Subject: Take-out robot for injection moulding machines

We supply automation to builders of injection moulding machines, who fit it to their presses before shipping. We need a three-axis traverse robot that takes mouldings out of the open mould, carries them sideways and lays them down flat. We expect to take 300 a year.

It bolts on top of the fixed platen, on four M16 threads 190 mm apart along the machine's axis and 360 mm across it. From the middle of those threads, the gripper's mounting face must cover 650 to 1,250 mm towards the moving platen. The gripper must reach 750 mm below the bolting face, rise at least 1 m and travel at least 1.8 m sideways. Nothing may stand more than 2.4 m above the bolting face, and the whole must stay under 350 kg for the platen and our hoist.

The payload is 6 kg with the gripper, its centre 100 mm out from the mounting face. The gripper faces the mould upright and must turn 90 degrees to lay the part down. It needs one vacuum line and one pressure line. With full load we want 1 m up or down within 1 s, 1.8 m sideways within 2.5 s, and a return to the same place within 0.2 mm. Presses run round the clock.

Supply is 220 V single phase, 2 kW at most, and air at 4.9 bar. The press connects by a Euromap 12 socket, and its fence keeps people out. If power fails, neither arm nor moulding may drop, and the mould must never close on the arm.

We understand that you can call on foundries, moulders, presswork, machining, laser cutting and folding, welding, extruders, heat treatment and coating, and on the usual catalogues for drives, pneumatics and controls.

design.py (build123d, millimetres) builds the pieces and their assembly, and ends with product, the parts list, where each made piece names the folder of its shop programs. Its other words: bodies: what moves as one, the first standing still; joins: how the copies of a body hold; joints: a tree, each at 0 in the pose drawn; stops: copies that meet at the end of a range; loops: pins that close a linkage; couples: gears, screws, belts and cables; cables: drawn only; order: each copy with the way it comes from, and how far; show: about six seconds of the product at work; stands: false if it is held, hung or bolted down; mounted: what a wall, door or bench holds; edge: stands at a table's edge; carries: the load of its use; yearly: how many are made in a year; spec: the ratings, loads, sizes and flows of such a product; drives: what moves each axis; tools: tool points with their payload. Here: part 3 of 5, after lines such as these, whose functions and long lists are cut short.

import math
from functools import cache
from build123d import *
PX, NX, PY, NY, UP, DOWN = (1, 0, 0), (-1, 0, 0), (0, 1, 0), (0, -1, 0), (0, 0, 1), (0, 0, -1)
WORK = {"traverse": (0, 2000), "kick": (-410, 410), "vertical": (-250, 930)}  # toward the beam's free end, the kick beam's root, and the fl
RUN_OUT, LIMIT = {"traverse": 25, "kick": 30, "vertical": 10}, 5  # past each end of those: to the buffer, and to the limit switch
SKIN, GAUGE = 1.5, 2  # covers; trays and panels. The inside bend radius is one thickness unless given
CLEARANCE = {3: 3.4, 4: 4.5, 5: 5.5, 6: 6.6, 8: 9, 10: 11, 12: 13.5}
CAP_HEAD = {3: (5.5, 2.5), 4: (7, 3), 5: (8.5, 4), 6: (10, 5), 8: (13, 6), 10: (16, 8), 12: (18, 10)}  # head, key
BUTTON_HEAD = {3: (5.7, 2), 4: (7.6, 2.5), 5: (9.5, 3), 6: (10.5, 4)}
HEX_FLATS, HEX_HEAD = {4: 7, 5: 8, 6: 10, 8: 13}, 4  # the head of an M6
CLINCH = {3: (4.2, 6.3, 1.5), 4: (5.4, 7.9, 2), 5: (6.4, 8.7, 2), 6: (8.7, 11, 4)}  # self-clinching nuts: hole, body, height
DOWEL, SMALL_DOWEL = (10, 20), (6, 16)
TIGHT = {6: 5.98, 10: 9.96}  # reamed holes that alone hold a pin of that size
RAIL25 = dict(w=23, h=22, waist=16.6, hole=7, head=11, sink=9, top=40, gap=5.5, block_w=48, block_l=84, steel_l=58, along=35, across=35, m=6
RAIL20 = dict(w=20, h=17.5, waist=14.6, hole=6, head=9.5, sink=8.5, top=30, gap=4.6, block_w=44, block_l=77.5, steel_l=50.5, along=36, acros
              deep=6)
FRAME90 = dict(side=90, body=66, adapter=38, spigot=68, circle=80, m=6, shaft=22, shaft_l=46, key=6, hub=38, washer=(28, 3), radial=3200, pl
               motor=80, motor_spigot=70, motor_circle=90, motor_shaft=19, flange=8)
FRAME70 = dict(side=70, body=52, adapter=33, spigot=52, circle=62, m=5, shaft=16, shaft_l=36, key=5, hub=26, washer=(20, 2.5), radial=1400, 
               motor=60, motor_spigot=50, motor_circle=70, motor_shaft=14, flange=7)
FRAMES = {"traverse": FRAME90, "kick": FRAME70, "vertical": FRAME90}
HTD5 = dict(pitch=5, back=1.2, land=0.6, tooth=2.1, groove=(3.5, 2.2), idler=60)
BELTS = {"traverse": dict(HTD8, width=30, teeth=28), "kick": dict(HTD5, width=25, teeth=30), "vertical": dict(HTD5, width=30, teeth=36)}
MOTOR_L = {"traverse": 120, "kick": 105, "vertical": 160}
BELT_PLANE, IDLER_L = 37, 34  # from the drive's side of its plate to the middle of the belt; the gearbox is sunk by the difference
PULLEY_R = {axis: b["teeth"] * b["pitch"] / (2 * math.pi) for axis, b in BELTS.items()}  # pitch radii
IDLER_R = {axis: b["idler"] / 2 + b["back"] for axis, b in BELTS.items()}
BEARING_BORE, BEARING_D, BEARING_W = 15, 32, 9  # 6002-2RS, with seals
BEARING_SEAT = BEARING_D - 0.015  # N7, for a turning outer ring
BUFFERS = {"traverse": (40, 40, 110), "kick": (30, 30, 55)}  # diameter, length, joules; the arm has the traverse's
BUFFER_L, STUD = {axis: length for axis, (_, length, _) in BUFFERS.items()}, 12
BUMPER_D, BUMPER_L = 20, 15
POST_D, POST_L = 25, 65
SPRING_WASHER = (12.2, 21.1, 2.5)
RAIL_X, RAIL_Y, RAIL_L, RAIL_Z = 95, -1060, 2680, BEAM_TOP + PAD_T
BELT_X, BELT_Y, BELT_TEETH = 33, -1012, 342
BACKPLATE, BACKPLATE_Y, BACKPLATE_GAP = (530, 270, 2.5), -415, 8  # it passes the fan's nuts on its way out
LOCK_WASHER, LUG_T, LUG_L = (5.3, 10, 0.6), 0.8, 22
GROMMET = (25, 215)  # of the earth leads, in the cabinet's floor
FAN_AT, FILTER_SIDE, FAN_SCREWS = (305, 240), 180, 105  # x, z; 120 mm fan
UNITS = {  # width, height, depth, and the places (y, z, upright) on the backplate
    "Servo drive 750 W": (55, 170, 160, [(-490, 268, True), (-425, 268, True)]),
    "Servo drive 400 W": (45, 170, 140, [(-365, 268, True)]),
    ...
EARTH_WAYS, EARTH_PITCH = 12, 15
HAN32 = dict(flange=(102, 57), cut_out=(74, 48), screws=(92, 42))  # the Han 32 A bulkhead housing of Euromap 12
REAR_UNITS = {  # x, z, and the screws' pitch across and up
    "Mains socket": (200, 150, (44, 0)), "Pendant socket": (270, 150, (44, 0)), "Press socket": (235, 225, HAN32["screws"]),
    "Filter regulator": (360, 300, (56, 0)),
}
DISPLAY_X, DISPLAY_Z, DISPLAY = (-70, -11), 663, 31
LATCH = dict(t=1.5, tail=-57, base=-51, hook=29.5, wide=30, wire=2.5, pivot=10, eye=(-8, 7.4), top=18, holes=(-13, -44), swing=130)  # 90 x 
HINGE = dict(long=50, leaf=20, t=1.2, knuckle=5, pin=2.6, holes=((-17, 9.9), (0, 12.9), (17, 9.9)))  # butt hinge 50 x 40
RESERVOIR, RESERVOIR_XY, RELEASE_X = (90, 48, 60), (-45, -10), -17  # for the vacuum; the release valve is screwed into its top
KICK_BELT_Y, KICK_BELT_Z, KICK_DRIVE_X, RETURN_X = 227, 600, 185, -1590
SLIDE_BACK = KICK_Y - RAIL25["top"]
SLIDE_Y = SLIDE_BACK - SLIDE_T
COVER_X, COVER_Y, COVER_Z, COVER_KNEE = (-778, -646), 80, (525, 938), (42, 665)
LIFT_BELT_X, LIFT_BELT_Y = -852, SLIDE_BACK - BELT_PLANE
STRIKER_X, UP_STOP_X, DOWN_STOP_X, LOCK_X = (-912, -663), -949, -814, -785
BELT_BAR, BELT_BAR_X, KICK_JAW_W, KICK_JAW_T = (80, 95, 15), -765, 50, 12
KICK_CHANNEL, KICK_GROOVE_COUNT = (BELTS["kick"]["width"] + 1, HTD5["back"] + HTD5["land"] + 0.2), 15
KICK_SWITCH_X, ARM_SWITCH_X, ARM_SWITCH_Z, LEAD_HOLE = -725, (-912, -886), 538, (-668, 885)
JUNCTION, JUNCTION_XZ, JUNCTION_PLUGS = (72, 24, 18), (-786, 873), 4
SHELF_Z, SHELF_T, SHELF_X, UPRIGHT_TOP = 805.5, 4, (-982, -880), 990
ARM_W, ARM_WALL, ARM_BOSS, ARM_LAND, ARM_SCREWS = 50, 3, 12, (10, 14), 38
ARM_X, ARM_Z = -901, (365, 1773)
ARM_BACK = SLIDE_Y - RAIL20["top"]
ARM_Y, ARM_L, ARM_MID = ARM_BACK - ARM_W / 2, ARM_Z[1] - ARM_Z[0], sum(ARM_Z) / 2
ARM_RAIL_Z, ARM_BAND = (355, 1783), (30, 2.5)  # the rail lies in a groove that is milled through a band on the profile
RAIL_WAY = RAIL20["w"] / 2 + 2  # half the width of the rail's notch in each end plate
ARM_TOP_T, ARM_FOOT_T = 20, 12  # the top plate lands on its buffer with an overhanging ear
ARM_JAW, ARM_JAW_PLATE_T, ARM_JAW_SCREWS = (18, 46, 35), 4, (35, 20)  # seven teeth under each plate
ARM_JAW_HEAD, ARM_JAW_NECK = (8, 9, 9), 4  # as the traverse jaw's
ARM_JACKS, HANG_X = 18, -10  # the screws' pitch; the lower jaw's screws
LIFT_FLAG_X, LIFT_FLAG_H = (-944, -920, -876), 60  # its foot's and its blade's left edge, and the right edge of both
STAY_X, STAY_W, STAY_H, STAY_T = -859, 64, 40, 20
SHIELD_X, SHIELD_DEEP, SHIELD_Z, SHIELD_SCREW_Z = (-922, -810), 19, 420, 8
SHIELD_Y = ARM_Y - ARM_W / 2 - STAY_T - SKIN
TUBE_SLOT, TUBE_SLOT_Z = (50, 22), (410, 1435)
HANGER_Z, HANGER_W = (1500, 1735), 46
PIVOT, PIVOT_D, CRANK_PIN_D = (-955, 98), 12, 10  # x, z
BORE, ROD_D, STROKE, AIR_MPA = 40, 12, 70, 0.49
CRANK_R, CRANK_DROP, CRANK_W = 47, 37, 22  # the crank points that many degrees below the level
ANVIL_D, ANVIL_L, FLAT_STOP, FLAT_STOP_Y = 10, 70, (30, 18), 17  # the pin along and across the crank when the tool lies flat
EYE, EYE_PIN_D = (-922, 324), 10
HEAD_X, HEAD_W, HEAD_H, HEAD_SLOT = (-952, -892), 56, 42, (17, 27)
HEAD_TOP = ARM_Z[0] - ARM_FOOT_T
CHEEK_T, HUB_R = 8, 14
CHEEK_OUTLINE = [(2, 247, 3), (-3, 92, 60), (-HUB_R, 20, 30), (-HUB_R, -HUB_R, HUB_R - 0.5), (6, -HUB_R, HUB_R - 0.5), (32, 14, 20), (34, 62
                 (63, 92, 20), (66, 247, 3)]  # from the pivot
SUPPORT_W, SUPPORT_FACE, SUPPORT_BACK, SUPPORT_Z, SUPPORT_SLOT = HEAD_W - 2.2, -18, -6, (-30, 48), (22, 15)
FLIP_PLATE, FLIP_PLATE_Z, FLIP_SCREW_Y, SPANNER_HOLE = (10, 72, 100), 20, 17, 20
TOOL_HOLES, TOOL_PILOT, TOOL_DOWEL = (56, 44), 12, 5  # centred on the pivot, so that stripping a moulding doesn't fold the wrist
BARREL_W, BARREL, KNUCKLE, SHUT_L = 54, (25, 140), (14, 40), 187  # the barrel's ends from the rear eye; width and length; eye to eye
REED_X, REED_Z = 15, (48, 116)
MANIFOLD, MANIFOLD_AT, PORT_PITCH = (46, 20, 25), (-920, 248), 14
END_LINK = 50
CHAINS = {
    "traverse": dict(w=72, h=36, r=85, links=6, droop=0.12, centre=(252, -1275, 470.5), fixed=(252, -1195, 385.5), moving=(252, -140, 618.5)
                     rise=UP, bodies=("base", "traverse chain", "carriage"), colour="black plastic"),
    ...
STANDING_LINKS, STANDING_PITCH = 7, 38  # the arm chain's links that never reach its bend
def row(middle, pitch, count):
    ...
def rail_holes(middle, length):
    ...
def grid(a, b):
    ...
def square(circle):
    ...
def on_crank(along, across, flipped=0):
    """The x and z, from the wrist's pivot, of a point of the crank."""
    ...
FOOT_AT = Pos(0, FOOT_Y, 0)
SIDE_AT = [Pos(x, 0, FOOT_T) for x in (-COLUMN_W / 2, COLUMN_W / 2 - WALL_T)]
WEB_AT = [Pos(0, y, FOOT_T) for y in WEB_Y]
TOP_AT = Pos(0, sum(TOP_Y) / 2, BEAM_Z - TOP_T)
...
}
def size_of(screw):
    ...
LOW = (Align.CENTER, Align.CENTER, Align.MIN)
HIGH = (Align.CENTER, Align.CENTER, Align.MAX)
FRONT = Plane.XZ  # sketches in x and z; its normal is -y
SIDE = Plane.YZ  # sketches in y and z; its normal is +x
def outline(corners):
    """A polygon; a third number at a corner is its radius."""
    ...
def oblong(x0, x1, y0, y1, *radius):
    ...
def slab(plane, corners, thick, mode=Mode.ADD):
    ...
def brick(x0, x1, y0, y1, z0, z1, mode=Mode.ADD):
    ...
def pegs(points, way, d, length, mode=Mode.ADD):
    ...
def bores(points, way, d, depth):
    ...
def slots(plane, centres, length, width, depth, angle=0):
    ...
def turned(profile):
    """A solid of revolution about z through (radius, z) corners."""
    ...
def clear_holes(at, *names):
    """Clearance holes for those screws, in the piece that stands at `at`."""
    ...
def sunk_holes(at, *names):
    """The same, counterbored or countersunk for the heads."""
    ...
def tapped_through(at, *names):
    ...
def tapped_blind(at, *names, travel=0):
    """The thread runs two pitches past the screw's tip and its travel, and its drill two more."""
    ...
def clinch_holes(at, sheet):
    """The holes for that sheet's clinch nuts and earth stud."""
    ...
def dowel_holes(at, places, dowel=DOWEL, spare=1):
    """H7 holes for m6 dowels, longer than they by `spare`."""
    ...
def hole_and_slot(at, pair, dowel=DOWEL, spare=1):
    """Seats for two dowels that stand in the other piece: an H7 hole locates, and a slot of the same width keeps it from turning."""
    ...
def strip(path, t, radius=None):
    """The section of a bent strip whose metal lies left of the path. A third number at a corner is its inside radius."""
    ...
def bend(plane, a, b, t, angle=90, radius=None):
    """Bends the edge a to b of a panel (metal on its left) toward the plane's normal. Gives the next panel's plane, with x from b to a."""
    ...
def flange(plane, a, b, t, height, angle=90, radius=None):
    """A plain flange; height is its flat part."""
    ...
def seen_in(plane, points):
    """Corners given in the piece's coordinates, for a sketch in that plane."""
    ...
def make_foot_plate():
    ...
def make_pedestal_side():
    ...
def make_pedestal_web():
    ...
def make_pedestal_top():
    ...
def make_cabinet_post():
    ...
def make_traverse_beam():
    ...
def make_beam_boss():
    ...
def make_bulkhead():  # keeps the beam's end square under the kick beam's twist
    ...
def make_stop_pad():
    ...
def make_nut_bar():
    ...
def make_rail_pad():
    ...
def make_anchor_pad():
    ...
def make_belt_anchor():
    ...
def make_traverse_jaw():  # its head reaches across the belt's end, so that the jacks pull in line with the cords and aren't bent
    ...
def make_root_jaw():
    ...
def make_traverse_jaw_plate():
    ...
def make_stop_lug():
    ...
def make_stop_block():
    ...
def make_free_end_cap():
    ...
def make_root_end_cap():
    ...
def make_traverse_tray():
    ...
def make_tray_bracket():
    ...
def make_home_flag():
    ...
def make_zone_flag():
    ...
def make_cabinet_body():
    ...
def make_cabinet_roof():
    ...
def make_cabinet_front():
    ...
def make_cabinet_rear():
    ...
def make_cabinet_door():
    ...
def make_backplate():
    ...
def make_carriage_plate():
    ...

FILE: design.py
def make_kick_jaw():
    width, (channel, deep) = BELT_BAR[0], KICK_CHANNEL
    with BuildPart() as jaw:
        Box(width, KICK_JAW_W, KICK_JAW_T, align=LOW)
        Box(width, channel, deep, align=LOW, mode=Mode.SUBTRACT)
        grooves = [(x, 0) for x in row(0, HTD5["pitch"], KICK_GROOVE_COUNT)]  # for the teeth of both ends of an HTD 5M belt
        slots(Plane.XY, grooves, channel + HTD5["groove"][0], HTD5["groove"][0], deep + HTD5["groove"][1], 90)
        tapped_through(KICK_JAW_AT, "kick jaw")
    return jaw.part


def make_chain_shelf():
    t, edge, width = SHELF_T, 2 * SHELF_T, SHELF_X[1] - SHELF_X[0]
    chain = CHAINS["arm"]
    back, top = chain["fixed"][1] + chain["h"] / 2 + 0.5 + t - SLIDE_BACK, UPRIGHT_TOP - SHELF_Z
    with BuildPart() as shelf:
        slab(Plane.XY, [(edge, -12), (40, -12, 3), (40, edge + 6, 3), (49, edge + 6, 3), (49, edge), (width, edge), (width, 182, 5), (37, 182, 5),
                        (37, 120, 5), (edge + 6, 95, 5), (edge + 6, back - edge), (edge, back - edge)], t)
        flange(Plane.XY, (49, edge), (width, edge), t, 30)
        upright = bend(Plane.XY, (edge, back - edge), (edge, -12), t)
        slab(upright, seen_in(upright, [(0, -12, edge), (0, back - edge, edge), (0, back - edge, top), (0, -12, top, 25)]), t)
        a, b = seen_in(upright, [(0, back - edge, 55), (0, back - edge, top)])
        flange(upright, a, b, t, 48)
        clear_holes(SHELF_AT, "shelf")
        tapped_through(SHELF_AT, "kick chain head", "arm chain foot")
    return shelf.part


def make_carriage_cover():
    plane, edge = Plane((0, 0, 0), x_dir=UP, z_dir=PY), 2 * SKIN  # sketched in z and x
    width, height, deep = COVER_X[1] - COVER_X[0] - edge, COVER_Z[1] - COVER_Z[0] - edge, SLIDE_BACK - COVER_Y - edge
    knee, left = COVER_KNEE[1] - COVER_Z[0], SLIDE_Y - COVER_Y - edge - 1
    corners = [(edge, edge), (height, edge), (height, width), (knee, width), (edge, width - COVER_KNEE[0])]
    with BuildPart() as cover:
        slab(plane, corners, SKIN)
        for a, b in zip(corners[1:], corners[2:] + corners[:1]):
            gap = (Vector(b) - Vector(a)).normalized() * 0.5
            flange(plane, tuple(Vector(a) + gap)[:2], tuple(Vector(b) - gap)[:2], SKIN, deep)
        side, span = bend(plane, (edge + 0.5, edge), (height - 0.5, edge), SKIN), height - edge - 1
        belt_way = [(span - 150, left), (span - 150, 18, 5), (105, 18, 5), (105, left)]
        slab(side, [(0, 0), (span, 0), (span, left), *belt_way, (0, left)], SKIN)
        for x, z, length in ((80, 92, 22), (66, 74, 50), (66, 56, 24), (64, 38, 22)):
            slots(FRONT.offset(-SKIN), [(x, z)], length, 6, SKIN)
        clear_holes(COVER_AT, "carriage cover")
    return cover.part


# ================================================================ Arm
def arm_section():
    """Outline and hollow of the arm's extrusion, with four screw bosses, and a band and a land for the rail."""
    half, inner, boss, (deep, wide) = ARM_W / 2, ARM_W / 2 - ARM_WALL, ARM_W / 2 - ARM_BOSS, ARM_LAND
    hollow = [(-boss, -inner), (boss, -inner), (boss, -boss, 3), (inner, -boss), (inner, boss), (boss, boss, 3), (boss, inner), (wide / 2, inner),
              (wide / 2, half - deep, 2), (-wide / 2, half - deep, 2), (-wide / 2, inner), (-boss, inner), (-boss, boss, 3), (-inner, boss),
              (-inner, -boss), (-boss, -boss, 3)]
    band, top = ARM_BAND[0] / 2, half + ARM_BAND[1]
    *front, left = oblong(-half, half, -half, half, 2)
    return [*front, (band, half), (band, top), (-band, top), (-band, half), left], hollow


def make_arm_profile():
    outer, hollow = arm_section()
    with BuildPart() as arm:
        slab(Plane.XY.offset(-ARM_L / 2), outer, ARM_L)
        slab(Plane.XY.offset(-ARM_L / 2), hollow, ARM_L, Mode.SUBTRACT)
        with Locations((0, ARM_W / 2, 0)):
            Box(RAIL20["w"] + 0.1, ARM_BAND[1], ARM_L, align=(Align.CENTER, Align.MIN, Align.CENTER), mode=Mode.SUBTRACT)
        slots(SIDE.offset(-ARM_W / 2), [(0, z - ARM_MID) for z in TUBE_SLOT_Z], *TUBE_SLOT, ARM_WALL, 90)
        tapped_through(ARM_AT, "arm rail", "stay", "hanger")
        tapped_blind(ARM_AT, "arm top", "arm foot")
    return arm.part


def make_arm_top_plate():
    front, right, half = SHIELD_Y + SKIN - ARM_Y, SHIELD_X[1] - 2 - ARM_X, ARM_W / 2
    ear, back, band = DOWN_STOP_X + 20 - ARM_X, SLIDE_Y - SWITCH_GAP - DOG_H - ARM_Y, half + ARM_BAND[1]
    notch = [(RAIL_WAY, band), (RAIL_WAY, half - 1, 2), (-RAIL_WAY, half - 1, 2), (-RAIL_WAY, band)]  # for the rail's end
    with BuildPart() as plate:
        slab(Plane.XY, [(-19, front, 3), (right, front, 3), (right, 5, 5), (ear, 17, 5), (ear, back, 3), (half, back, 3), (half, band, 2),
                        *notch, (-half, band, 3), (-half, -half), (-19, -half)], ARM_TOP_T)
        clear_holes(ARM_TOP_AT, "arm top", "arm jacks")
        tapped_blind(ARM_TOP_AT, "shield top", "arm dog")
    return plate.part


def make_arm_foot_plate():  # with an ear for the belt's jaw and one for the buffer, either side of the way for the rail and its blocks
    half, back, band = ARM_W / 2, SLIDE_Y - 5 - ARM_Y, ARM_W / 2 + ARM_BAND[1]
    jaw, stop = LIFT_BELT_X - 4 - ARM_X, UP_STOP_X - 20 - ARM_X
    way = [(half, back, 3), (half, band, 1), (RAIL_WAY, band), (RAIL_WAY, half - 1)]
    with BuildPart() as plate:
        slab(Plane.XY, [(-54, -CHEEK_FACE, 3), (28, -CHEEK_FACE, 3), (28, 7, 5), (jaw, 7, 5), (jaw, back, 3), *way,
                        *[(-x, *rest) for x, *rest in way[::-1]], (stop, back, 3), (stop, 16, 5), (-54, 10, 5)], ARM_FOOT_T)
        sunk_holes(ARM_FOOT_AT, "arm foot")
        clear_holes(ARM_FOOT_AT, "lower jaw")
        tapped_through(ARM_FOOT_AT, "wrist head")
        dowel_holes(ARM_FOOT_AT, SMALL_DOWEL_AT["head"], SMALL_DOWEL)
    return plate.part


def arm_grip(at, top):
    """Grooves for the teeth of an HTD 5M belt, from the plate's lower end up to that height."""
    (t, width, length), (wide, deep) = ARM_JAW, HTD5["groove"]
    brick(-t, 0, -width / 2, width / 2, -length / 2, top)
    with Locations(*[(0, 0, z) for z in arm_grooves(top)]):
        Box(2 * deep, width, wide, mode=Mode.SUBTRACT)
    sunk_holes(at, "arm jaws")


def arm_grooves(top):
    return row((top - ARM_JAW[2] / 2) / 2, HTD5["pitch"], round((top + ARM_JAW[2] / 2) / HTD5["pitch"]))


def make_arm_jaw():  # the belt draws it up against the foot plate; it lies below the shield to keep the whole stroke
    with BuildPart() as jaw:
        arm_grip(ARM_JAW_AT[0], HEAD_TOP - ARM_JAW_Z[0])
        tapped_blind(ARM_JAW_AT[0], "lower jaw")
    return jaw.part


def make_take_up_jaw():  # its jacks pull in line with the belt's cords
    (t, width, length), (gap, thick, reach) = ARM_JAW, ARM_JAW_HEAD
    head = length / 2 + gap
    with BuildPart() as jaw:
        arm_grip(ARM_JAW_AT[1], length / 2)
        brick(-t, -ARM_JAW_NECK, -width / 2, width / 2, length / 2, head)
        brick(-t, reach, -width / 2, width / 2, head, head + thick)
        bores([(HTD5["land"], y, head) for y in row(0, ARM_JACKS, 2)], UP, 6, thick)  # M6
    return jaw.part


def make_arm_jaw_plate():
    _, width, length = ARM_JAW
    with BuildPart() as plate:
        slab(SIDE, oblong(-width / 2, width / 2, -length / 2, length / 2, 2), ARM_JAW_PLATE_T)
        tapped_through(ARM_JAW_PLATE_AT[0], "arm jaws")
    return plate.part


def make_arm_shield():
    half = (SHIELD_X[1] - SHIELD_X[0]) / 2
    with BuildPart() as shield:
        slab(Plane.XY, strip([(-half, SHIELD_DEEP), (-half, 0), (half, 0), (half, SHIELD_DEEP)], SKIN, 2.5), ARM_Z[1] + ARM_TOP_T - SHIELD_Z)
        clear_holes(SHIELD_AT, "shield top", "shield foot")
    return shield.part


def make_shield_stay():
    with BuildPart() as stay:
        brick(-STAY_W / 2, STAY_W / 2, 0, STAY_T, -STAY_H / 2, STAY_H / 2)
        sunk_holes(STAY_AT, "stay")
        tapped_blind(STAY_AT, "shield foot")
    return stay.part


def make_chain_hanger():
    height = HANGER_Z[1] - HANGER_Z[0]
    with BuildPart() as hanger:
        slab(Plane.XY, strip([(-HANGER_W, 0), (0, 0), (0, ARM_BACK - HANGER_Y)], GAUGE), height)
        slots(FRONT.offset(-GAUGE), [(-24, z) for z in row(190, 18, 4)], 26, 5, GAUGE)
        bores([(-26, 0, 135)], PY, 8, GAUGE)
        clear_holes(HANGER_AT, "hanger")
        clinch_holes(HANGER_AT, "Chain hanger")
    return hanger.part


# ================================================================ Wrist
def make_wrist_head():
    with BuildPart() as head:
        Box(HEAD_X[1] - HEAD_X[0], HEAD_W, HEAD_H, align=HIGH)
        with Locations((0, 0, -HEAD_H)):
            Box(HEAD_X[1] - HEAD_X[0], *HEAD_SLOT, align=LOW, mode=Mode.SUBTRACT)
        bores([(EYE[0] - sum(HEAD_X) / 2, -HEAD_W / 2, EYE[1] - HEAD_TOP)], PY, EYE_PIN_D, HEAD_W)
        clear_holes(HEAD_AT, "wrist head")
        tapped_blind(HEAD_AT, "cheeks")
        hole_and_slot(HEAD_AT, SMALL_DOWEL_AT["head"], SMALL_DOWEL)
        dowel_holes(HEAD_AT, SMALL_DOWEL_AT["cheeks"], (TIGHT[SMALL_DOWEL[0]], SMALL_DOWEL[1]))
    return head.part


def make_wrist_cheek():
    with BuildPart() as cheek:
        slab(FRONT, CHEEK_OUTLINE, CHEEK_T)
        bores([(0, 0, 0)], NY, PIVOT_D, CHEEK_T)
        bores([(ANVIL[0], 0, ANVIL[1])], NY, TIGHT[ANVIL_D], CHEEK_T)
        hole_and_slot(CHEEK_AT[0], SMALL_DOWEL_AT["cheeks"][:2], SMALL_DOWEL)
        clear_holes(CHEEK_AT[0], "cheeks")
        tapped_through(CHEEK_AT[0], "manifold")
    return cheek.part


def support_outline():
    """The back that carries the flip plate, and the crank."""
    half, (low, high), slope = CRANK_W / 2, SUPPORT_Z, math.tan(math.radians(CRANK_DROP))
    throat, crown = on_crank(12, -half), on_crank(0, half)
    return [(SUPPORT_FACE, high), (SUPPORT_FACE, low), (throat[0] + (low - throat[1]) * slope, low, 3), (*throat, 9),
            *[(*on_crank(CRANK_R + half, side), 8) for side in (-half, half)],
            (SUPPORT_BACK, crown[1] + (crown[0] - SUPPORT_BACK) * slope, 9), (SUPPORT_BACK, high, 3)]


def make_flip_support():
    with BuildPart() as support:
        slab(FRONT.offset(-SUPPORT_W / 2), support_outline(), SUPPORT_W)
        brick(SUPPORT_SLOT[0], 60, -SUPPORT_SLOT[1] / 2, SUPPORT_SLOT[1] / 2, -50, 50, Mode.SUBTRACT)
        bores([(0, -SUPPORT_W / 2, 0)], PY, PIVOT_D + 2, SUPPORT_W)  # seats of two 12 x 14 flanged bushes
        bores([(CRANK[0], -SUPPORT_W / 2, CRANK[1])], PY, CRANK_PIN_D, SUPPORT_W)  # H7, for the crank pin
        bores([(CRANK[0], -FLAT_STOP_Y, CRANK[1])], (CRANK[0], 0, CRANK[1]), 4, CRANK_W)  # M4, for its set screw
        tapped_through(WRIST_AT, "upright stop", "flat stop")
        tapped_blind(WRIST_AT, "flip plate")
        dowel_holes(WRIST_AT, SMALL_DOWEL_AT["flip plate"], SMALL_DOWEL)
    return support.part


def make_flip_plate():
    t, width, height = FLIP_PLATE
    with BuildPart() as plate:
        slab(SIDE.offset(-t), oblong(-width / 2, width / 2, -height / 2, height / 2, 4), t)
        sunk_holes(FLIP_PLATE_AT, "flip plate")
        hole_and_slot(FLIP_PLATE_AT, SMALL_DOWEL_AT["flip plate"], SMALL_DOWEL)
        bores([(0, 0, ANVIL[1] - FLIP_PLATE_Z)], NX, SPANNER_HOLE, t)  # for a socket on the stop screw's lock nut
        bores([(0, y, z - FLIP_PLATE_Z) for y, z in grid(*TOOL_HOLES)], NX, 6, t)  # M6, for the gripping tool
        bores([(0, 0, -FLIP_PLATE_Z)], NX, TOOL_PILOT, t)  # H7, for its pilot
        bores([(0, 0, -FLIP_PLATE_Z - TOOL_HOLES[1] / 2)], NX, TOOL_DOWEL, t)  # H7, for its dowel
    return plate.part


def make_pivot_pin():
    r, groove, length = PIVOT_D / 2 - 0.015, 11.5 / 2, 2 * CHEEK_FACE + 0.1
    with BuildPart() as pin:  # groove for a DIN 471 circlip 12 x 1
        turned([(0, -3), (9.5, -3), (10, -2.5), (10, 0), (r, 0), (r, length), (groove, length), (groove, length + 1.1), (r, length + 1.1),
                (r, length + 2.5), (r - 0.5, length + 3), (0, length + 3)])
    return pin.part

def make_lift_flag():  # plain steel for the two "arm up" switches; they run off its lower edge at the upper limit
    (foot, blade, right), (x0, y0, z0) = LIFT_FLAG_X, LIFT_FLAG_AT.position
    out, low = SLIDE_Y - SWITCH_GAP - GAUGE - y0, ARM_SWITCH_Z + WORK["vertical"][0] - LIMIT - z0
    with BuildPart() as flag:
        slab(SIDE.offset(foot - x0), strip([(out, low + LIFT_FLAG_H), (out, low + GAUGE), (0, low + GAUGE), (0, -10)], GAUGE), right - foot)
        brick(foot - x0, blade - x0, 0, out + GAUGE, low - 8, low + LIFT_FLAG_H, Mode.SUBTRACT)
        clear_holes(LIFT_FLAG_AT, "lift flag")
    return flag.part


def make_air_manifold():
    width, deep, height = MANIFOLD
    with BuildPart() as manifold:
        brick(-width / 2, width / 2, -deep, 0, -height / 2, height / 2)
        bores([(x, -deep / 2, -height / 2) for x in row(0, PORT_PITCH, 2)], UP, 6, height)  # M6 ports: vacuum and grip
        clear_holes(MANIFOLD_PLACE, "manifold")
    return manifold.part


# ================================================================ Bought parts
def hexagon(flats, height):
    """A screw's head or a nut's body, with its corners chamfered."""
    r, lead = flats / 2, 0.09 * flats
    with BuildPart() as body:
        with BuildSketch():
            RegularPolygon(r, 6, major_radius=False)
        extrude(amount=height)
        corners = [(0, 0), (r - 0.1, 0), (1.2 * r, lead), (1.2 * r, height - lead), (r - 0.1, height), (0, height)]
        revolve(FRONT * outline(corners), Axis.Z, mode=Mode.INTERSECT)
    return body.part


def make_nut(d, height, nylon=0):
    with BuildPart() as nut:
        add(hexagon(HEX_FLATS[d], height))
        if nylon:
            pegs([(0, 0, height)], UP, HEX_FLATS[d] - 0.7, nylon)
        bores([(0, 0, 0)], UP, d, height + nylon)
    return nut.part


@cache
def make_clinch_nut(d):
    hole, body, height = CLINCH[d]
    return stepped_ring(d, [(hole, -0.9, 0), (body, 0, height)])


def make_earth_stud():
    with BuildPart() as stud:
        turned([(0, 0), (2.5, 0), (2.5, 9.4), (1.9, 10), (0, 10)])
    return stud.part


def make_edge_grommet(length, width, r, t):
    """A rubber edging for a window in a wall of that thickness."""
    rim = lambda by: oblong(-length / 2 - by, length / 2 + by, -width / 2 - by, width / 2 + by, min(r, width / 2 - 0.01) + by)
    with BuildPart() as grommet:
        slab(Plane.XY, rim(0), t)
        for z in (-1.5, t):
            slab(Plane.XY.offset(z), rim(1.5), 1.5)
        slab(Plane.XY.offset(-1.5), rim(-1.5), t + 3, Mode.SUBTRACT)
    return grommet.part


@cache
def make_screw(screw):
    d, length = size_of(screw)
    r, tip = d / 2, min(0.12 * d, 0.6)
    shank = [(0, -length), (r - tip, -length), (r, tip - length)]
    if screw.startswith("Hex"):
        with BuildPart() as part:
            turned([*shank, (r, 0), (0, 0)])
            add(hexagon(HEX_FLATS[d], HEX_HEAD))
        return part.part
    if screw.startswith("Countersunk"):
        key, top, head = {3: 2, 5: 3, 8: 5}[d], 0, [(r, -0.62 * d), (1.12 * d, 0)]
    elif screw.startswith("Set"):
        key, top, head = r, 0, [(r, 0)]
    elif screw.startswith("Button"):
        (wide, key), top = BUTTON_HEAD[d], 0.55 * d
        head = [(r, 0), (wide / 2, 0), (wide / 2, 0.15 * top), (0.42 * wide, 0.55 * top), (0.24 * wide, top)]
    else:
        (wide, key), top = CAP_HEAD[d], d
        head = [(r, 0), (wide / 2, 0), (wide / 2, 0.9 * d), (wide / 2 - 0.1 * d, d)]
    with BuildPart() as part:
        turned([*shank, *head, (0, top)])
        with BuildSketch(Plane.XY.offset(top)):
            RegularPolygon(key / 2, 6, major_radius=False)
        extrude(amount=-0.4 * d, mode=Mode.SUBTRACT)
    return part.part


def ring(bore, outside, height, z=0):
    with BuildPart() as part:
        turned(oblong(bore / 2, outside / 2, z, z + height))
    return part.part


def make_circlip(groove):
    with BuildPart() as clip:
        with BuildSketch():
            with Locations((-0.5, 0)):
                Circle(groove / 2 + 1.7)
            with Locations((groove / 2 + 1.3, 2.4), (groove / 2 + 1.3, -2.4)):
                Circle(1.9)
                Circle(0.85, mode=Mode.SUBTRACT)
            Circle(groove / 2, mode=Mode.SUBTRACT)
            with Locations((groove / 2 + 1, 0)):
                Rectangle(8, 1.4, mode=Mode.SUBTRACT)
        extrude(amount=1)
    return clip.part


def make_dowel(d, length):
    with BuildPart() as dowel:
        Cylinder(d / 2, length, align=LOW)
        chamfer(dowel.edges().filter_by(GeomType.CIRCLE), d / 10)
    return dowel.part


def stepped_ring(bore, steps):
    """A round part with one bore and (diameter, from, to) steps outside."""
    with BuildPart() as part:
        turned([(bore / 2, steps[0][1]), *[(d / 2, z) for d, z0, z1 in steps for z in (z0, z1)], (bore / 2, steps[-1][2])])
    return part.part


def make_earth_lug():
    with BuildPart() as lug:
        Cylinder(5.5, LUG_T, align=LOW)
        brick(0, LUG_L, -3, 3, 0, LUG_T)
        pegs([(LUG_L, 0, 3.5)], NX, 6.5, 11)
        bores([(0, 0, 0)], UP, LOCK_WASHER[0], LUG_T)
    return lug.part


def make_bumper(d, length, stud):
    with BuildPart() as bumper:
        turned([(0, -STUD), (stud / 2, -STUD), (stud / 2, 0), (d / 2, 0), (d / 2, length, d / 10), (0, length)])
    return bumper.part


def rail_section(rail, play=0):
    w, n, h = rail["w"] / 2 + play, rail["waist"] / 2 + play, rail["h"]
    half = [(w, -play), (w, h * 0.45), (n, h * 0.58), (n, h * 0.68), (w, h * 0.8), (w, h * 0.95 + play), (w - h * 0.05, h + play)]
    return half + [(-y, z) for y, z in half[::-1]]


def make_rail(rail, length):
    with BuildPart() as part:
        slab(SIDE.offset(-length / 2), rail_section(rail), length)
        with Locations(*[(x, 0, rail["h"]) for x in rail_holes(0, length)]):
            CounterBoreHole(rail["hole"] / 2, rail["head"] / 2, rail["sink"], rail["h"])
    return part.part


def make_block(rail):
    half, steel, whole = rail["block_w"] / 2, rail["steel_l"] / 2, rail["block_l"] / 2
    with BuildPart() as block:
        brick(-steel, steel, -half, half, rail["gap"], rail["top"])
        brick(-whole, whole, 0.7 - half, half - 0.7, rail["gap"], rail["top"] - 1.7)  # end caps with wipers
        slab(SIDE.offset(-whole), rail_section(rail, 0.15), 2 * whole, Mode.SUBTRACT)
        bores([(u, v, rail["top"]) for u, v in grid(rail["along"], rail["across"])], DOWN, rail["m"], rail["deep"])
    return block.part


def make_gearbox_case(f):
    r, back = f["side"] / 2, -f["body"] - f["adapter"]
    with BuildPart() as case:
        Cylinder(f["spigot"] / 2, 3, align=LOW)
        Cylinder(r, f["body"], align=HIGH)
        slab(Plane.XY.offset(back), oblong(-r, r, -r, r, 4), f["adapter"])
        bores([(0, 0, 3)], DOWN, f["shaft"] + 5.2, 3 - back)
        bores([(0, 0, back)], UP, f["motor_shaft"] + 17, f["adapter"])
        bores([(0, 0, back)], UP, f["motor_spigot"], 4)
        bores([(u, v, 0) for u, v in square(f["circle"])], DOWN, f["m"], 15)
        bores([(u, v, back) for u, v in square(f["motor_circle"])], UP, f["m"], 15)
    return case.part


def make_gearbox_output(f):
    r, end = f["shaft"] / 2, f["shaft_l"]
    with BuildPart() as shaft:
        turned([(0, -f["body"] / 2), (r + 2.5, -f["body"] / 2), (r + 2.5, 4), (r, 4), (r, end - 0.8), (r - 0.8, end), (0, end)])
        brick(r - 2, r + 0.4 * f["key"], -f["key"] / 2, f["key"] / 2, 8, end - 4)  # DIN 6885 key
        bores([(0, 0, end)], DOWN, f["m"], 16)
    return shaft.part


def make_gearbox_input(f):
    hub, r, back = f["motor_shaft"] / 2 + 7, f["shaft"] / 2 + 2.5, -f["body"] - f["adapter"]
    with BuildPart() as sun:  # the keyed hub and the sun shaft
        turned([(0, -f["body"] / 2 - 0.5), (r, -f["body"] / 2 - 0.5), (r, -f["body"] - 0.5), (hub, -f["body"] - 0.5), (hub, back + 6), (0, back + 6)])
        bores([(0, 0, back)], UP, f["motor_shaft"], f["adapter"] - 0.8)
        brick(0, f["motor_shaft"] / 2 + 0.4 * f["key"] + 0.2, -f["key"] / 2, f["key"] / 2, back, -f["body"] - 3, Mode.SUBTRACT)
    return sun.part


def make_motor_case(axis):
    f, length = FRAMES[axis], MOTOR_L[axis]
    r, corners = f["motor"] / 2, square(f["motor_circle"])
    with BuildPart() as case:
        slab(Plane.XY.offset(-length), oblong(-r, r, -r, r, 4), length)
        for u, v in corners:  # flutes for the flange screws
            x, y = sorted((u - math.copysign(7, u), 2 * u)), sorted((v - math.copysign(7, v), 2 * v))
            slab(Plane.XY.offset(-length), oblong(*x, *y, 6), length - f["flange"], Mode.SUBTRACT)
        with Locations((0, 0, 28 - length)):  # seam of the encoder's cap
            Box(2 * r + 2, 2 * r + 2, 1, mode=Mode.SUBTRACT)
            Box(2 * r - 30, 2 * r - 2, 1)
        Cylinder(f["motor_spigot"] / 2, 3, align=LOW)
        brick(r - 1, r + 16, -11, 11, 40 - length, 66 - length)  # power socket
        brick(r - 1, r + 14, -9, 9, 5 - length, 25 - length)  # encoder socket
        bores([(0, 0, 3)], DOWN, f["motor_shaft"] + 0.2, length - 27)
        bores([(u, v, 0) for u, v in corners], DOWN, CLEARANCE[f["m"]], f["flange"])
    return case.part


def make_motor_rotor(axis):
    f = FRAMES[axis]
    with BuildPart() as rotor:
        pegs([(0, 0, f["adapter"] - 1)], DOWN, f["motor_shaft"], f["adapter"] + MOTOR_L[axis] - 31.2)
        brick(0, f["motor_shaft"] / 2 + 0.4 * f["key"], -f["key"] / 2, f["key"] / 2, 8, f["adapter"] - 4)  # DIN 6885 key
    return rotor.part


def toothed_rim(belt, middle):
    """The teeth and flanges of a timing pulley."""
    r, half = belt["teeth"] * belt["pitch"] / (2 * math.pi) - belt["land"] - 0.03, belt["width"] / 2 + 1
    with BuildSketch(Plane.XY.offset(middle - half)) as rim:
        Circle(r)
        with PolarLocations(r, belt["teeth"]):
            SlotOverall(2 * belt["tooth"] + 0.2, 0.65 * belt["pitch"], mode=Mode.SUBTRACT)
    extrude(rim.sketch, amount=2 * half, dir=UP)
    pegs([(0, 0, middle - half - 2), (0, 0, middle + half)], UP, 2 * round(r + 3), 2)


def make_pulley(axis):
    f = FRAMES[axis]
    with BuildPart() as pulley:
        toothed_rim(BELTS[axis], f["plane"])
        pegs([(0, 0, 4)], UP, f["hub"], f["plane"] - 4)
        bores([(0, 0, 0)], UP, f["shaft"], 3 * f["plane"])
        brick(0, f["shaft"] / 2 + 0.4 * f["key"] + 0.2, -f["key"] / 2, f["key"] / 2, 0, 3 * f["plane"], Mode.SUBTRACT)
        bores([(0, 0, f["shaft_l"] + 2)], UP, f["washer"][0] + 3, f["plane"])
    return pulley.part


def make_return_pulley():
    with BuildPart() as pulley:
        toothed_rim(BELTS["kick"], IDLER_L / 2)
        Cylinder(BEARING_D / 2 + 3, IDLER_L, align=LOW)
        bores([(0, 0, 0)], UP, BEARING_D - 4, IDLER_L)
        bores([(0, 0, 0), (0, 0, IDLER_L - BEARING_W)], UP, BEARING_SEAT, BEARING_W)
    return pulley.part


def make_open_belt(axis, teeth):
    """The straight length of an open belt, along x, with its teeth toward -y."""
    b = BELTS[axis]
    half, root, tip = teeth * b["pitch"] / 2, 0.33 * b["pitch"], 0.19 * b["pitch"]
    edge = [(x + u, -b["land"] - v) for x in row(0, b["pitch"], teeth) for u, v in ((-root, 0), (-tip, b["tooth"]), (tip, b["tooth"]), (root, 0))]
    with BuildPart() as belt:
        slab(Plane.XY.offset(-b["width"] / 2), [(-half, b["back"]), (-half, -b["land"]), *edge, (half, -b["land"]), (half, b["back"])], b["width"])
    return belt.part


def make_belt_loop(axis):
    """The bight of that belt which travels with the drive: round an idler, the pulley and the other idler."""
    belt, (idlers, offset), roller, pulley = BELTS[axis], BIGHTS[axis], IDLER_R[axis], PULLEY_R[axis]
    a, p, b = Vector(idlers[0], roller), Vector(0, offset), Vector(idlers[1], roller)
    lean = lambda c: math.asin((roller + pulley) / (p - c).length)
    rise, fall = math.atan2((p - a).Y, (p - a).X) + lean(a), math.atan2((b - p).Y, (b - p).X) - lean(b)
    on = lambda c, r, heading: c + Vector(math.sin(heading), -math.cos(heading)) * r
    with BuildPart() as loop:
        with BuildSketch(Plane.XY.offset(-belt["width"] / 2)):
            with BuildLine():
                for h in (belt["back"] - 0.02, -belt["land"]):
                    turns = [(a, roller - h, 0, rise), (p, -pulley - h, rise, fall), (b, roller - h, fall, 0)]
                    arcs = [ThreePointArc(*[on(c, r, t) for t in (t0, (t0 + t1) / 2, t1)]) for c, r, t0, t1 in turns]
                    for first, second in zip(arcs, arcs[1:]):
                        Line(first @ 1, second @ 0)
                for c in (a, b):
                    Line((c.X, belt["back"] - 0.02), (c.X, -belt["land"]))
            make_face()
            with Locations((0, belt["back"] + 0.02)):
                Rectangle(600, 10, align=(Align.CENTER, Align.MAX), mode=Mode.SUBTRACT)
        extrude(amount=belt["width"])
    return loop.part


def make_kick_belt():
    """The kick's belt round its two pulleys."""
    span, b, r = KICK_DRIVE_X - RETURN_X, BELTS["kick"], PULLEY_R["kick"]
    with BuildPart() as belt:
        with BuildSketch(Plane.XY.offset(-b["width"] / 2)):
            with Locations((-span / 2, 0)):
                SlotCenterToCenter(span, 2 * (r + b["back"]))
                SlotCenterToCenter(span, 2 * (r - b["land"]), mode=Mode.SUBTRACT)
        extrude(amount=b["width"])
    return belt.part


def chain_links(name, joints):
    """Links from joint to joint in x and y, wide and narrow in turn: side plates, pivots and two cross bars each."""
    w, h = CHAINS[name]["w"], CHAINS[name]["h"]
    for k, (a, b) in enumerate(zip(joints, joints[1:])):
        plane, pitch, half = Plane((a + b) / 2, x_dir=b - a, z_dir=UP), (b - a).length, w / 2 - 0.8 - 1.4 * (k % 2)
        for z in (-half, half - 2.4):
            with BuildSketch(plane.offset(z)) as side:
                SlotCenterToCenter(pitch, h - 0.4 * (k % 2))
            extrude(side.sketch, amount=2.4, dir=UP)
        for y in (0.5 - h / 2, h / 2 - 3):
            slab(plane.offset(1 - half), oblong(-0.32 * pitch, 0.32 * pitch, y, y + 2.5), 2 * half - 2)
    pegs([j + Vector(0, 0, z) for j in joints for z in (-w / 2, w / 2 - 3)], UP, h / 3, 3)


def make_chain_bend(name):
    chain = CHAINS[name]
    with BuildPart() as links:
        chain_links(name, [Vector(chain["r"], 0).rotate(Axis.Z, turn) for turn in row(0, 180 / chain["links"], chain["links"] + 1)])
    return links.part


def make_standing_links():
    with BuildPart() as links:
        chain_links("arm", [Vector(k * STANDING_PITCH, 0) for k in range(STANDING_LINKS + 1)])
        bores([(0, 0, -CHAINS["arm"]["w"])], UP, CHAINS["arm"]["h"], 2 * CHAINS["arm"]["w"])  # the end link's round end lies here
    return links.part


def make_end_link(name):
    w, h = CHAINS[name]["w"], CHAINS[name]["h"]
    with BuildPart() as link:
        for y in (w / 2, 3 - w / 2):
            with BuildSketch(FRONT.offset(-y)):
                Circle(h / 2)
                Polygon((0, -h / 2), (END_LINK, -h / 2), (END_LINK, h / 2 - 4), (0, h / 2), align=None)
            extrude(amount=3)
        brick(h / 2 + 1, END_LINK, -w / 2, w / 2, -h / 2 - 0.5, 2.5 - h / 2)
        clear_holes(LINK_AT[name][0], f"{name} chain foot")
    return link.part


def make_switch(name):
    """An M12 x 1 inductive switch with its lock nut."""
    with BuildPart() as switch:
        pegs([(0, 0, -SWITCH_OUT[name])], UP, 12, SWITCH_OUT[name] + 12)
        with BuildSketch():
            RegularPolygon(8.5, 6, major_radius=False)
        extrude(amount=4)
        pegs([(0, 0, 12)], UP, 7, 6)
    return switch.part


def make_unit(name):
    """A cased unit on the backplate, with two ears and a row of terminals on its front."""
    w, h, d, _ = UNITS[name]
    with BuildPart() as unit:
        brick(-w / 2, w / 2, -h / 2 - 12, h / 2 + 12, 0, 2)
        slab(Plane.XY, oblong(-w / 2, w / 2, -h / 2, h / 2, 2), d - 8)
        for y, half in [(y, 5) for y in row(0, EARTH_PITCH, EARTH_WAYS)] if name == "Earth bar" else [(y, h / 8) for y in row(0, h / 3, 3)]:
            brick(-w / 3, w / 3, y - half, y + half, d - 8, d)
        if name.startswith("Servo"):
            with Locations(*[(-w / 2, 0, z) for z in row(d / 3, 8, 10)]):  # cooling fins
                Box(20, h, 4, mode=Mode.SUBTRACT)
        clear_holes(UNIT_AT[name][0], "units")
    return unit.part


def make_rear_unit(name):
    box = lambda size, by, r: oblong(*row(0, size[0] - by, 2), *row(0, size[1] - by, 2), r)
    with BuildPart() as unit:
        slab(Plane.XY, box(HAN32["flange"] if name == "Press socket" else (REAR_UNITS[name][2][0] + 14, 40), 0, 4), 3)
        if name == "Press socket":  # two inserts of 16 poles side by side
            slab(Plane.XY.offset(-14), box(HAN32["cut_out"], 2, 3), 14)
            slab(Plane.XY, box(HAN32["cut_out"], -8, 4), 28)
            slab(Plane.XY.offset(14), box(HAN32["cut_out"], 0, 2), 14, Mode.SUBTRACT)
            for y in (-12, 12):
                slab(Plane.XY.offset(14), oblong(-33, 33, y - 11, y + 11, 2), 10)
        elif name == "Filter regulator":
            brick(-20, 20, -20, 20, 3, 45)
            pegs([(0, 20, 25)], PY, 34, 70)  # bowl
            pegs([(0, -20, 25)], NY, 28, 40)  # knob
            pegs([(0, 0, 45)], UP, 40, 18)  # gauge
            pegs([(-23, 0, 25)], PX, 14, 46)  # push-in ports
            brick(8, 20, -32, -20, 41, 45)  # slider of the lock-out valve
        else:
            pegs([(0, 0, -14)], UP, 25, 34)
            bores([(0, 0, 20)], DOWN, 20, 10)
        clear_holes(REAR_AT[name], "sockets")
    return unit.part


def make_fan():
    with BuildPart() as fan:
        slab(Plane.XY, oblong(-60, 60, -60, 60, 6), 25)
        bores([(0, 0, 0)], UP, 115, 25)
        Cylinder(21, 24, align=LOW)
        with PolarLocations(39, 4):
            Box(40, 4, 3, align=LOW)
        with Locations((0, 0, 14)):
            with PolarLocations(37, 7):
                Box(36, 26, 1.5, rotation=(35, 0, 0))
        bores([(u, v, 0) for u, v in grid(FAN_SCREWS, FAN_SCREWS)], UP, 4.3, 25)
    return fan.part


def make_fan_filter():
    half = FILTER_SIDE / 2
    with BuildPart() as grille:
        slab(Plane.XY, oblong(-half, half, -half, half, 5), 10)
        slots(Plane.XY.offset(6), [(0, y) for y in row(0, 12, 13)], FILTER_SIDE - 24, 7, 4)
        slots(Plane.XY, [(0, y) for y in row(0, 12, 7)], 84, 7, 6)
        sunk_holes(FILTER_AT, "fan")
    return grille.part


LANES = [(across, deep) for deep in (-6, 6) for across in (-21, -7, 7, 21)]  # the traverse chain's seven cables and its air line
THIN_LANES = [(across, 0) for across in (-14, 0, 14)]  # and its three thin leads


def make_cable_entry():
    with BuildPart() as entry:
        slab(Plane.XY, oblong(-50, 50, -21, 21, 6), 3)
        slab(Plane.XY, oblong(-35, 35, -19, 19, 4), 14)
        bores([(-u, v, 0) for u, v in LANES[:7]], UP, 9, 14)
        bores([(-u, v, 0) for u, v in THIN_LANES], UP, 5, 14)
        clear_holes(ENTRY_AT, "entry")
    return entry.part


COILS = [(-26, -28), *[(x, 28) for x in row(0, 26, 3)]]  # the wrist's valve has two


def make_valve_island():
    with BuildPart() as island:
        Box(84, 110, 25, align=LOW)
        for x in row(0, 26, 3):  # wrist valve, grip valve and vacuum ejector, each with two ports; the last two have one for a gauge
            brick(x - 9, x + 9, -38, 38, 25, 52)
            pegs([(x, y, 52) for y in (-10, 10)], UP, 11, 10)
        for x, y in COILS:
            brick(x - 8, x + 8, y - 10, y + 10, 52, 72)
        pegs([(28, -47, 25)], UP, 14, 14)  # supply
        pegs([(-28, -47, 25)], UP, 12, 26)  # silencer
        clear_holes(VALVES_AT, "valves")
    return island.part


def make_vacuum_reservoir():
    length, width, height = RESERVOIR
    with BuildPart() as reservoir:
        slab(Plane.XY, oblong(-length / 2, length / 2, -width / 2, width / 2, 6), height)
        brick(-10, 10, -37, 37, 0, 3)  # foot
        pegs([(38, 0, height)], UP, 11, 10)  # from the ejector
        bores([(RELEASE_X, 0, height)], DOWN, 9.728, 8)  # G1/8
        clear_holes(RESERVOIR_AT, "reservoir")
    return reservoir.part


def make_release_valve():
    with BuildPart() as valve:
        pegs([(0, 0, 0)], DOWN, 9.728, 7)
        brick(-26, 8, -11, 11, 0, 22)
        brick(8, 40, -9, 9, 2, 22)  # coil
        pegs([(-18, 0, 22)], UP, 11, 10)  # to the gripper
        pegs([(-18, -11, 11)], NY, 8, 6)  # lets air in
    return valve.part


def make_pressure_switch():
    half = DISPLAY / 2
    with BuildPart() as switch:
        slab(Plane.XY, oblong(-20, 20, -20, 20, 2), 5)
        brick(-13, 13, -3, 13, 4, 5, Mode.SUBTRACT)  # display
        pegs([(x, -11, 5) for x in row(0, 10, 3)], UP, 6, 0.8)  # keys
        brick(0.2 - half, half - 0.2, 0.2 - half, half - 0.2, -28, 0)
        for way in (-1, 1):  # panel clips
            slab(FRONT.offset(-5), [(way * (half - 0.5), -SKIN), (way * (half + 0.5), -SKIN), (way * (half - 0.5), -8)], 10)
        pegs([(0, 0, -28)], DOWN, 10, 8)
    return switch.part


def make_hinge_leaf(side):
    """side 1: the fixed leaf, with three knuckles and the pin; -1: the lid's leaf, with two."""
    half, r, pitch = HINGE["long"] / 2, HINGE["knuckle"] / 2, HINGE["long"] / 5
    knuckles = row(0, 2 * pitch, 3 if side > 0 else 2)
    with BuildPart() as leaf:
        brick(-half, half, *sorted((side * (r + 0.2), side * HINGE["leaf"])), 0, HINGE["t"])
        for x in knuckles:
            brick(x - pitch / 2 + 0.1, x + pitch / 2 - 0.1, *sorted((0, side * 2 * r)), 0, HINGE["t"] - 0.1)
        pegs([(x - pitch / 2 + 0.1, 0, r) for x in knuckles], PX, 2 * r, pitch - 0.2)
        pegs([(-half, 0, r)], PX, HINGE["pin"] + 0.1 * (side < 0), 2 * half, Mode.ADD if side > 0 else Mode.SUBTRACT)
        with Locations(*[(x, side * y, HINGE["t"]) for x, y in HINGE["holes"]]):
            CounterSinkHole(1.65, 2.86, HINGE["t"], 90)
    return leaf.part


def make_latch_base():
    t, pivot = LATCH["t"], LATCH["pivot"]
    with BuildPart() as base:
        slab(Plane.XY, oblong(LATCH["base"], 6, -8.8, 8.8, 1), t)
        for y in (t - 8.8, 8.8):  # ears for the lever's rivet
            slab(FRONT.offset(-y), [(-5, 0), (5, 0), (5, pivot + 5, 4.9), (-5, pivot + 5, 4.9)], t)
        pegs([(0, -11.2, pivot)], PY, 4, 22.4)
        pegs([(0, y, pivot) for y in (-11.2, 10.6)], PY, 6.4, 0.6)
        clear_holes(LATCH_AT, "latch")
    return base.part


def make_latch_lever():
    t, top, tail, (eye_x, eye_z) = LATCH["t"], LATCH["top"], LATCH["tail"], LATCH["eye"]
    with BuildPart() as lever:
        slab(FRONT.offset(-10.5), [(8, top, 7.5), (8, 2, 7.5), (-11, 4, 3), (-41, top - 3), (-41, top)], 21)
        brick(tail, 10, -9, 9, 0, top - t, Mode.SUBTRACT)
        brick(0, 10, -9, 9, 0, top, Mode.SUBTRACT)
        slab(FRONT.offset(-10.5), [(-40, top - t), (-48, top - t), (tail, top + t), (tail, top + 2 * t), (-48, top), (-40, top)], 21)
        bores([(0, -11, LATCH["pivot"])], PY, 4.1, 22)
        bores([(eye_x, -11, eye_z)], PY, LATCH["wire"] - 0.4, 22)
    return lever.part


def make_latch_bail():
    wire, (x, z) = LATCH["wire"], LATCH["eye"]
    y, end = (LATCH["wide"] - wire) / 2, LATCH["hook"] + wire / 2
    with BuildPart() as bail:
        with BuildLine():
            FilletPolyline((x - 2, -y, z), (end, -y, z), (end, y, z), (x - 2, y, z), radius=4.5)
        with BuildSketch(Plane((x - 2, -y, z), z_dir=PX)):
            Circle(wire / 2)
        sweep()
        pegs([(x, -y, z), (x, 9, z)], PY, wire - 0.5, y - 9)
    return bail.part


def make_latch_catch():
    t = LATCH["t"]
    with BuildPart() as catch:
        slab(Plane.XY, oblong(0, 17, -15, 15, 2), t)
        slab(FRONT.offset(-7.75), [(t, 0), (-t, 0, 1), (-t, 15, 4.9), (3.5, 15), (3.5, 15 - t), (0, 15 - t, 3.4), (0, t), (t, t)], 15.5)  # hook
        clear_holes(CATCH_AT, "catch")
    return catch.part


def make_junction_box():
    length, width, height = JUNCTION
    with BuildPart() as box:
        slab(Plane.XY, oblong(-length / 2, length / 2, -width / 2, width / 2, 3), height)
        pegs([(x, 0, height) for x in row(0, 12, JUNCTION_PLUGS)], UP, 10, 12)  # the switches' M8 plugs
        clear_holes(JUNCTION_AT, "junction")
    return box.part


def make_cylinder_barrel():
    half, (rear, front) = BARREL_W / 2, BARREL
    with BuildPart() as barrel:
        slab(Plane.XY.offset(rear), oblong(-half, half, -half, half, 6), front - rear)
        slab(Plane.XY.offset(rear - 9), oblong(1 - half, half - 1, 1 - half, half - 1, 6), 9)  # swivel flange
        slab(SIDE.offset(-8), [(-11, rear), (-11, -11, 10.5), (11, -11, 10.5), (11, rear)], 16)
        bores([(-8, 0, 0)], PX, EYE_PIN_D + 0.1, 16)
        bores([(0, 0, front)], DOWN, ROD_D + 0.2, front - rear - 5)
        bores([(0, half, z) for z in PORT_Z], NY, 9.728, 8)  # G1/8
        for x in (-REED_X, REED_X):  # grooves for switches
            brick(x - 2.5, x + 2.5, half - 4, half, rear, front, Mode.SUBTRACT)
        for z in REED_Z:
            brick(REED_X - 2.5, REED_X + 2.5, half - 4, half + 2, z - 12, z + 12)
    return barrel.part


def make_cylinder_rod():
    wide, length = KNUCKLE
    with BuildPart() as rod:
        pegs([(0, 0, ROD_L - length + 10)], DOWN, ROD_D - 0.02, 120)
        add(Pos(0, 0, ROD_L - length) * hexagon(17, 6))  # lock nut
        slab(SIDE.offset(-wide / 2), [(-8, ROD_L - length + 6), (8, ROD_L - length + 6), (11, ROD_L + 11, 10), (-11, ROD_L + 11, 10)], wide)
        bores([(-wide / 2, 0, ROD_L)], PX, CRANK_PIN_D + 0.1, wide)
    return rod.part


def make_throttle():
    with BuildPart() as throttle:
        turned([(0, -7), (4.864, -7), (4.864, 0), (7, 0), (7, 20), (3, 20), (3, 24), (5, 24), (5, 29), (0, 29)])
        pegs([(0, 0, 13)], PX, 11, 20)
        bores([(20, 0, 13)], NX, 6, 12)
    return throttle.part


def make_fitting():
    with BuildPart() as fitting:
        turned([(1.5, -5), (3, -5), (3, 0), (6, 0), (6, 14), (4.5, 14), (4.5, 16), (5.5, 16), (5.5, 18), (3, 18), (3, 4), (1.5, 4)])
    return fitting.part


# ================================================================ Assembly
def at_all(places, piece):
    return [at * piece for at in places]


if __name__ == "__main__":
    case90, output90, input90 = (make(FRAME90) for make in (make_gearbox_case, make_gearbox_output, make_gearbox_input))
    block25 = make_block(RAIL25)
    assembly = Compound(children=[
        FOOT_AT * make_foot_plate(),  # Foot plate-1
        *at_all(SIDE_AT, make_pedestal_side()),  # Pedestal side
        *at_all(WEB_AT, make_pedestal_web()),  # Pedestal web
        TOP_AT * make_pedestal_top(),  # Pedestal top-1
        *at_all(POST_AT, make_cabinet_post()),  # Cabinet post
        BEAM_AT * make_traverse_beam(),  # Traverse beam-1
        BOSS_AT * make_beam_boss(),  # Beam boss-1
        *at_all(BULKHEAD_AT, make_bulkhead()),  # Bulkhead
        *at_all(STOP_PAD_AT, make_stop_pad()),  # Stop pad
        *at_all(NUT_BAR_AT, make_nut_bar()),  # Nut bar
        *at_all(BOLT_AT, ring(*SPRING_WASHER)),  # Spring washer
        *at_all(PAD_AT, make_rail_pad()),  # Rail pad
        *at_all(ANCHOR_PAD_AT, make_anchor_pad()),  # Anchor pad
        ANCHOR_AT * make_belt_anchor(),  # Belt anchor-1
        JAW_AT[0] * make_traverse_jaw(),  # Traverse jaw-1
        JAW_AT[1] * make_root_jaw(),  # Root jaw-1
        *at_all(JAW_PLATE_AT, make_traverse_jaw_plate()),  # Traverse jaw plate
        *at_all(STOP_LUG_AT, make_stop_lug()),  # Stop lug
        *at_all(STOP_BLOCK_AT, make_stop_block()),  # Stop block
        *at_all(BUFFER_AT["traverse"], make_bumper(*BUFFERS["traverse"][:2], 8)),  # Large buffer
        *at_all(BUFFER_AT["kick"], make_bumper(*BUFFERS["kick"][:2], 8)),  # Buffer
        BUMPER_AT * make_bumper(BUMPER_D, BUMPER_L, 6),  # Bumper-1
        CAP_AT[0] * make_free_end_cap(),  # Free end cap-1
        CAP_AT[1] * make_root_end_cap(),  # Root end cap-1
        TRAY_AT * make_traverse_tray(),  # Traverse tray-1
        *at_all(BRACKET_AT, make_tray_bracket()),  # Tray bracket
        FLAG_AT * make_home_flag(),  # Home flag-1
        ZONE_AT * make_zone_flag(),  # Zone flag-1
        *at_all(RAIL_AT, make_rail(RAIL25, RAIL_L)),  # Traverse rail
        *at_all(BLOCK_AT, block25),  # Traverse block
        TRAVERSE_BELT_AT * make_open_belt("traverse", BELT_TEETH),  # Traverse belt-1
        TRAVERSE_LOOP_AT * make_belt_loop("traverse"),  # Traverse belt bight-1
        CAB_AT * make_cabinet_body(),  # Cabinet body-1
        CAB_AT * make_cabinet_roof(),  # Cabinet roof-1
        CAB_FRONT_AT * make_cabinet_front(),  # Cabinet front-1
        CAB_REAR_AT * make_cabinet_rear(),  # Cabinet rear-1
        DOOR_AT * make_cabinet_door(),  # Cabinet door-1
        BACKPLATE_AT * make_backplate(),  # Backplate-1
        *at_all([at * Pos(0, 0, POST_L + SKIN) for at in POST_AT], ring(8.4, 16, BACKPLATE_GAP)),  # Spacer
        CAB_AT * Pos(*GROMMET, 0) * stepped_ring(10, [(20, -2, 0), (16, 0, SKIN), (18, SKIN, SKIN + 2)]),  # Grommet-1
        *at_all([at * Pos(0, 0, -t) for _, t, at in EARTH_STUDS.values()], make_earth_stud()),  # Earth stud
        *at_all([at * Pos(0, 0, LOCK_WASHER[2] + LUG_T) for _, _, at in EARTH_STUDS.values()], make_nut(5, 4.7)),  # Earth nut
        *at_all(EARTH_AT.values(), ring(*LOCK_WASHER)),  # Lock washer
        *at_all([at * Pos(0, 0, LOCK_WASHER[2]) for at in EARTH_AT.values()], make_earth_lug()),  # Earth lug
        *at_all(UNIT_AT["Servo drive 750 W"], make_unit("Servo drive 750 W")),  # Servo drive 750 W
        *at_all(UNIT_AT["Servo drive 400 W"], make_unit("Servo drive 400 W")),  # Servo drive 400 W
        *at_all(UNIT_AT["Controller"], make_unit("Controller")),  # Controller
        *at_all(UNIT_AT["Power supply"], make_unit("Power supply")),  # Power supply
        *at_all(UNIT_AT["Mains filter"], make_unit("Mains filter")),  # Mains filter
        *at_all(UNIT_AT["Breaker"], make_unit("Breaker")),  # Breaker
        *at_all(UNIT_AT["Contactor"], make_unit("Contactor")),  # Contactor
        *at_all(UNIT_AT["Safety relay"], make_unit("Safety relay")),  # Safety relay
        *at_all(UNIT_AT["Interlock relay"], make_unit("Interlock relay")),  # Interlock relay
        *at_all(UNIT_AT["Braking resistor"], make_unit("Braking resistor")),  # Braking resistor
        *at_all(UNIT_AT["Earth bar"], make_unit("Earth bar")),  # Earth bar
        REAR_AT["Mains socket"] * make_rear_unit("Mains socket"),  # Mains socket-1
        REAR_AT["Pendant socket"] * make_rear_unit("Pendant socket"),  # Pendant socket-1
        REAR_AT["Press socket"] * make_rear_unit("Press socket"),  # Press socket-1
        REAR_AT["Filter regulator"] * make_rear_unit("Filter regulator"),  # Filter regulator-1
        FAN_PLACE * make_fan(),  # Fan-1
        *at_all(FAN_NUT_AT, make_nut(4, 3.2, 1.8)),  # Fan nut
        FILTER_AT * make_fan_filter(),  # Fan filter-1
        ENTRY_AT * make_cable_entry(),  # Cable entry-1
        PLATE_AT * make_carriage_plate(),  # Carriage plate-1

        DRIVE_AT["traverse"] * case90,  # Traverse gearbox-1
        DRIVE_AT["traverse"] * output90,  # Traverse gearbox output-1
        DRIVE_AT["traverse"] * input90,  # Traverse gearbox input-1
        MOTOR_AT["traverse"] * make_motor_case("traverse"),  # Traverse motor-1
        MOTOR_AT["traverse"] * make_motor_rotor("traverse"),  # Traverse rotor-1
        DRIVE_AT["traverse"] * make_pulley("traverse"),  # Pulley 8M-1
        DRIVE_AT["vertical"] * case90,  # Vertical gearbox-1
        DRIVE_AT["vertical"] * output90,  # Vertical gearbox output-1
        DRIVE_AT["vertical"] * input90,  # Vertical gearbox input-1
        MOTOR_AT["vertical"] * make_motor_case("vertical"),  # Vertical motor-1
        MOTOR_AT["vertical"] * make_motor_rotor("vertical"),  # Vertical rotor-1
        DRIVE_AT["vertical"] * make_pulley("vertical"),  # Wide pulley 5M-1
        DRIVE_AT["kick"] * make_gearbox_case(FRAME70),  # Kick gearbox-1
        DRIVE_AT["kick"] * make_gearbox_output(FRAME70),  # Kick gearbox output-1
        DRIVE_AT["kick"] * make_gearbox_input(FRAME70),  # Kick gearbox input-1
        MOTOR_AT["kick"] * make_motor_case("kick"),  # Kick motor-1
        MOTOR_AT["kick"] * make_motor_rotor("kick"),  # Kick rotor-1
        DRIVE_AT["kick"] * make_pulley("kick"),  # Pulley 5M-1
        *at_all([WASHER_AT["traverse"], WASHER_AT["vertical"]], ring(6.4, *FRAME90["washer"])),  # Washer M6
